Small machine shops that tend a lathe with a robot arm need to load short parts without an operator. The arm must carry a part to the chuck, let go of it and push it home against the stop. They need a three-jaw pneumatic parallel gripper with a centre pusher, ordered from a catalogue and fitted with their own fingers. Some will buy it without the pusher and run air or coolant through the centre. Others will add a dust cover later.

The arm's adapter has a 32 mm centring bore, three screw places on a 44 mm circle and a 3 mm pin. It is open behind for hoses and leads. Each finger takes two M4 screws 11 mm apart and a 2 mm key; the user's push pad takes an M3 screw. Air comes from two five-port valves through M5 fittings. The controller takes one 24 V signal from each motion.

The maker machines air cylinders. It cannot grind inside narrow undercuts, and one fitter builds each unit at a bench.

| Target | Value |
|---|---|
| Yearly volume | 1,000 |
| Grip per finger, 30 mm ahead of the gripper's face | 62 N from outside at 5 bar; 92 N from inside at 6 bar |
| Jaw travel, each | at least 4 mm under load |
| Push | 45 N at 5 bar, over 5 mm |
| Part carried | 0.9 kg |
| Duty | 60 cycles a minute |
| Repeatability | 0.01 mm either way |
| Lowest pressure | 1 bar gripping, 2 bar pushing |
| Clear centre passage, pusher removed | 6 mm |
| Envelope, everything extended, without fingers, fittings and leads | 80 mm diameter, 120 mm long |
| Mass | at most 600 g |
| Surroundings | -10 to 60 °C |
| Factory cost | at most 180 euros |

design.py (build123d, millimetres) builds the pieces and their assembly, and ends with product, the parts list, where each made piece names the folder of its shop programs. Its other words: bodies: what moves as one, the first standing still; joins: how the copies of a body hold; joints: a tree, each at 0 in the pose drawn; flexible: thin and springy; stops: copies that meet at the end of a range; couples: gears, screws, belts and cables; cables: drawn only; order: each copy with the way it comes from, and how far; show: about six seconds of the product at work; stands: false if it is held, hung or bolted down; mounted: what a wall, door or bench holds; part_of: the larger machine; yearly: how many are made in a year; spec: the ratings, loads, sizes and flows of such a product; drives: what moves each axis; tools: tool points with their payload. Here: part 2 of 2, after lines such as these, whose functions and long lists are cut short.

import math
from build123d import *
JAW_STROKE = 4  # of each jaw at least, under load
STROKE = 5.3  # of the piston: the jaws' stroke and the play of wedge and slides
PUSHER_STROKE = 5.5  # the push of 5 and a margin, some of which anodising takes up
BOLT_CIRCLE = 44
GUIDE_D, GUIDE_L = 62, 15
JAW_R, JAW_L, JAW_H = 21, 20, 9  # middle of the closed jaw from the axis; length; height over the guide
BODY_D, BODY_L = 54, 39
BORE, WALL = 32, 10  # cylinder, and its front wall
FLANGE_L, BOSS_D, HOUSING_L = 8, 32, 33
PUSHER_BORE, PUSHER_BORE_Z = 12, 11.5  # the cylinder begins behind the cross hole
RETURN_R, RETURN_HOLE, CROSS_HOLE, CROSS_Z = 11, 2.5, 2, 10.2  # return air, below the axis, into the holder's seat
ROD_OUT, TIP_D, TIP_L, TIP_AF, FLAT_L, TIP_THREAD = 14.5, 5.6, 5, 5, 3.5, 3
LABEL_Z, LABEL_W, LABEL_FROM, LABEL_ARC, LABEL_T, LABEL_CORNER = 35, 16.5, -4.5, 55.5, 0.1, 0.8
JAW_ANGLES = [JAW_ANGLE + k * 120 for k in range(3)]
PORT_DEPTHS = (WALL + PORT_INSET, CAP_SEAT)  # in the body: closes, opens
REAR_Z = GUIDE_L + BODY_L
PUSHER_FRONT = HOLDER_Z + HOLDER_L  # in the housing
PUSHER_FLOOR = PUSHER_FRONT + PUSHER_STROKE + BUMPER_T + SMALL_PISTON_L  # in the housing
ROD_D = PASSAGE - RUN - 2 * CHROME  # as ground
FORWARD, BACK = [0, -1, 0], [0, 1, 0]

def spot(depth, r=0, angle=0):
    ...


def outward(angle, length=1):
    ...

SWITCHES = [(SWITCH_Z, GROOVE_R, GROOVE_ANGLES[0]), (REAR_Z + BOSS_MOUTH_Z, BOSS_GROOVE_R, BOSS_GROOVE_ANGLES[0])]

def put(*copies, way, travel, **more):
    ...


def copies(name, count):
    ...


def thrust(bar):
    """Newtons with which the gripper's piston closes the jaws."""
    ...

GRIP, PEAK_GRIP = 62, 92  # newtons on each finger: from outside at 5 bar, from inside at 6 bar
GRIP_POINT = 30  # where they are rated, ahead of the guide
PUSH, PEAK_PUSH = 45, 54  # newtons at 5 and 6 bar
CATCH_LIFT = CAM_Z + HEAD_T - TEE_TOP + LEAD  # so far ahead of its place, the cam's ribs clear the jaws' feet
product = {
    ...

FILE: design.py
    # Seals and slides are greased. Tube, push rod, bolts and plate screws go in with medium thread locker:
    # tube 5, push rod 0.5, guide bolts 1, pusher bolts 2.2, plate screws 0.2 N m.
    "order": [
        {"put": ["Body-1"]},
        put("Pin-1", way=FORWARD, travel=10),
        put("Pin-2", way=BACK, travel=10),
        put("Stem seal-1", way=FORWARD, travel=12),
        put("Guide-1", way=FORWARD, travel=10),
        put(*copies("Guide bolt", 3), way=BACK, travel=50),
        put("Cam-1", way=FORWARD, travel=45),
        # Jaw end up. One arm holds the cam lifted, its stem in the bore and its arms in the slots. The other slides each jaw in until its neck
        # stops on the cam's arm, 5 short of its place, with the wedge slot under the rib. Pressed home, the cam draws all three in together.
        *[put(f"Jaw-{k + 1}", way=outward(a), travel=30, aside={"Cam-1": [0, -CATCH_LIFT, 0]}) for k, a in enumerate(JAW_ANGLES)],
        put("End plate-1", way=FORWARD, travel=15),
        put(*copies("Plate screw", 3), way=FORWARD, travel=18),
        {"group": "piston", "steps": [
            {"put": ["Piston-1"]},
            put("Magnet-1", way=FORWARD, travel=10),
            put("Piston seal-1", way=BACK, travel=10),
            put("Stem gasket-1", way=FORWARD, travel=6)]},
        put("@piston", way=BACK, travel=30),
        {"group": "tube", "steps": [{"put": ["Tube-1"]}, put("Tube gasket-1", way=FORWARD, travel=50)]},
        put("@tube", way=BACK, travel=70),
        {"group": "cap", "steps": [{"put": ["Cap-1"]}, put("Tube seal-1", way=FORWARD, travel=6), put("Cap gasket-1", way=FORWARD, travel=6)]},
        put("@cap", way=BACK, travel=20),
        put("Cap circlip-1", way=BACK, travel=10),
        {"group": "pusher", "steps": [
            {"put": ["Pusher housing-1"]},
            put("Ball-1", way=outward(270), travel=16),
            {"group": "rod", "steps": [
                {"put": ["Push rod-1"]},
                put("Bumper-1", way=BACK, travel=12),
                put("Rod gasket-1", way=BACK, travel=10),
                {"group": "pusher piston", "steps": [
                    {"put": ["Pusher piston-1"]}, put("Pusher magnet-1", way=FORWARD, travel=6), put("Pusher seal-1", way=BACK, travel=6)]},
                put("@pusher piston", way=BACK, travel=10)]},
            put("@rod", way=FORWARD, travel=32),
            {"group": "holder", "steps": [{"put": ["Rod holder-1"]}, put("Rod seal-1", way=FORWARD, travel=6), put("Holder gasket-1", way=BACK, travel=6)]},
            put("@holder", way=FORWARD, travel=82),
            put("Holder circlip-1", way=FORWARD, travel=75)]},
        put("@pusher", way=BACK, travel=75),
        put(*copies("Pusher bolt", 3), way=BACK, travel=40),
        put("Switch-1", way=BACK, travel=70),
        put("Switch-2", way=BACK, travel=25),
        *[put(f"Set screw-{k + 1}", way=outward(a), travel=16) for k, (z, r, a) in enumerate(SWITCHES)],
        put("Label-1", way=outward(LABEL_FROM + LABEL_ARC / 2), travel=10),
    ],
    "show": [
        {"move": {"grip": STROKE}, "seconds": 0.8},
        {"move": {"grip": 0}, "seconds": 0.8},
        {"move": {"grip": 0}, "seconds": 0.8},
        {"move": {"grip": STROKE}, "seconds": 0.8},
        {"move": {"push": PUSHER_STROKE}, "seconds": 1},
        {"move": {"push": 0}, "seconds": 1},
        {"move": {"grip": 0}, "seconds": 0.8},
    ],
    "stands": False,
    "mounted": ["Pusher housing-1"],
    "part_of": "machine-tending robot arm",
    "spec": {
        "grams": 530,
        "size": [GUIDE_D, ROD_OUT + REAR_Z + HOUSING_L, GUIDE_D],
        "volts": 24,
        "mates": [["Body-1", "M5"], ["Pusher housing-1", "M5"], ["Guide-1", f"PCD {BOLT_CIRCLE}"], ["Jaw-1", "M4"], ["Push rod-1", "M3"]],
        "work": [{"drive": "grip", "by": "fluid", "out": "jaw 1", "travel": JAW_STROKE, "newtons": 3 * GRIP, "rated": thrust(5)}],
        "loads": [{"in": "Body-1", "bar": 6}, {"in": "Pusher housing-1", "bar": 6},
                  *[{"on": f"Jaw-{k + 1}", "newtons": PEAK_GRIP, "way": outward(a, -1), "at": spot(-GRIP_POINT, JAW_R, a)} for k, a in enumerate(JAW_ANGLES)],
                  {"on": "Push rod-1", "newtons": PEAK_PUSH, "way": BACK, "at": spot(-ROD_OUT)}],
        "flows": [  # from each port to its side of a piston
            {"of": "air", "bar": 6, "in": spot(GUIDE_L + PORT_DEPTHS[0], BODY_D / 2 - 2, 180), "out": spot(GUIDE_L + PORT_DEPTHS[0], BORE / 2 - 2, 180), "bore": 1.2},
            {"of": "air", "bar": 6, "in": spot(GUIDE_L + PORT_DEPTHS[1], BODY_D / 2 - 2, 180), "out": spot(GUIDE_L + PORT_DEPTHS[1], BORE / 2 - 2, 180), "bore": 1.2},
            {"of": "air", "bar": 6, "in": spot(REAR_Z + HOUSING_L - 2, RETURN_R, 270), "out": spot(REAR_Z + PUSHER_FRONT + 2, (PUSHER_BORE + ROD_D) / 4, 270), "bore": 1.2},
            {"of": "air", "bar": 6, "in": spot(REAR_Z + HOUSING_L - 2), "out": spot(REAR_Z + PUSHER_FLOOR - 1), "bore": 1.2}],
    },
}
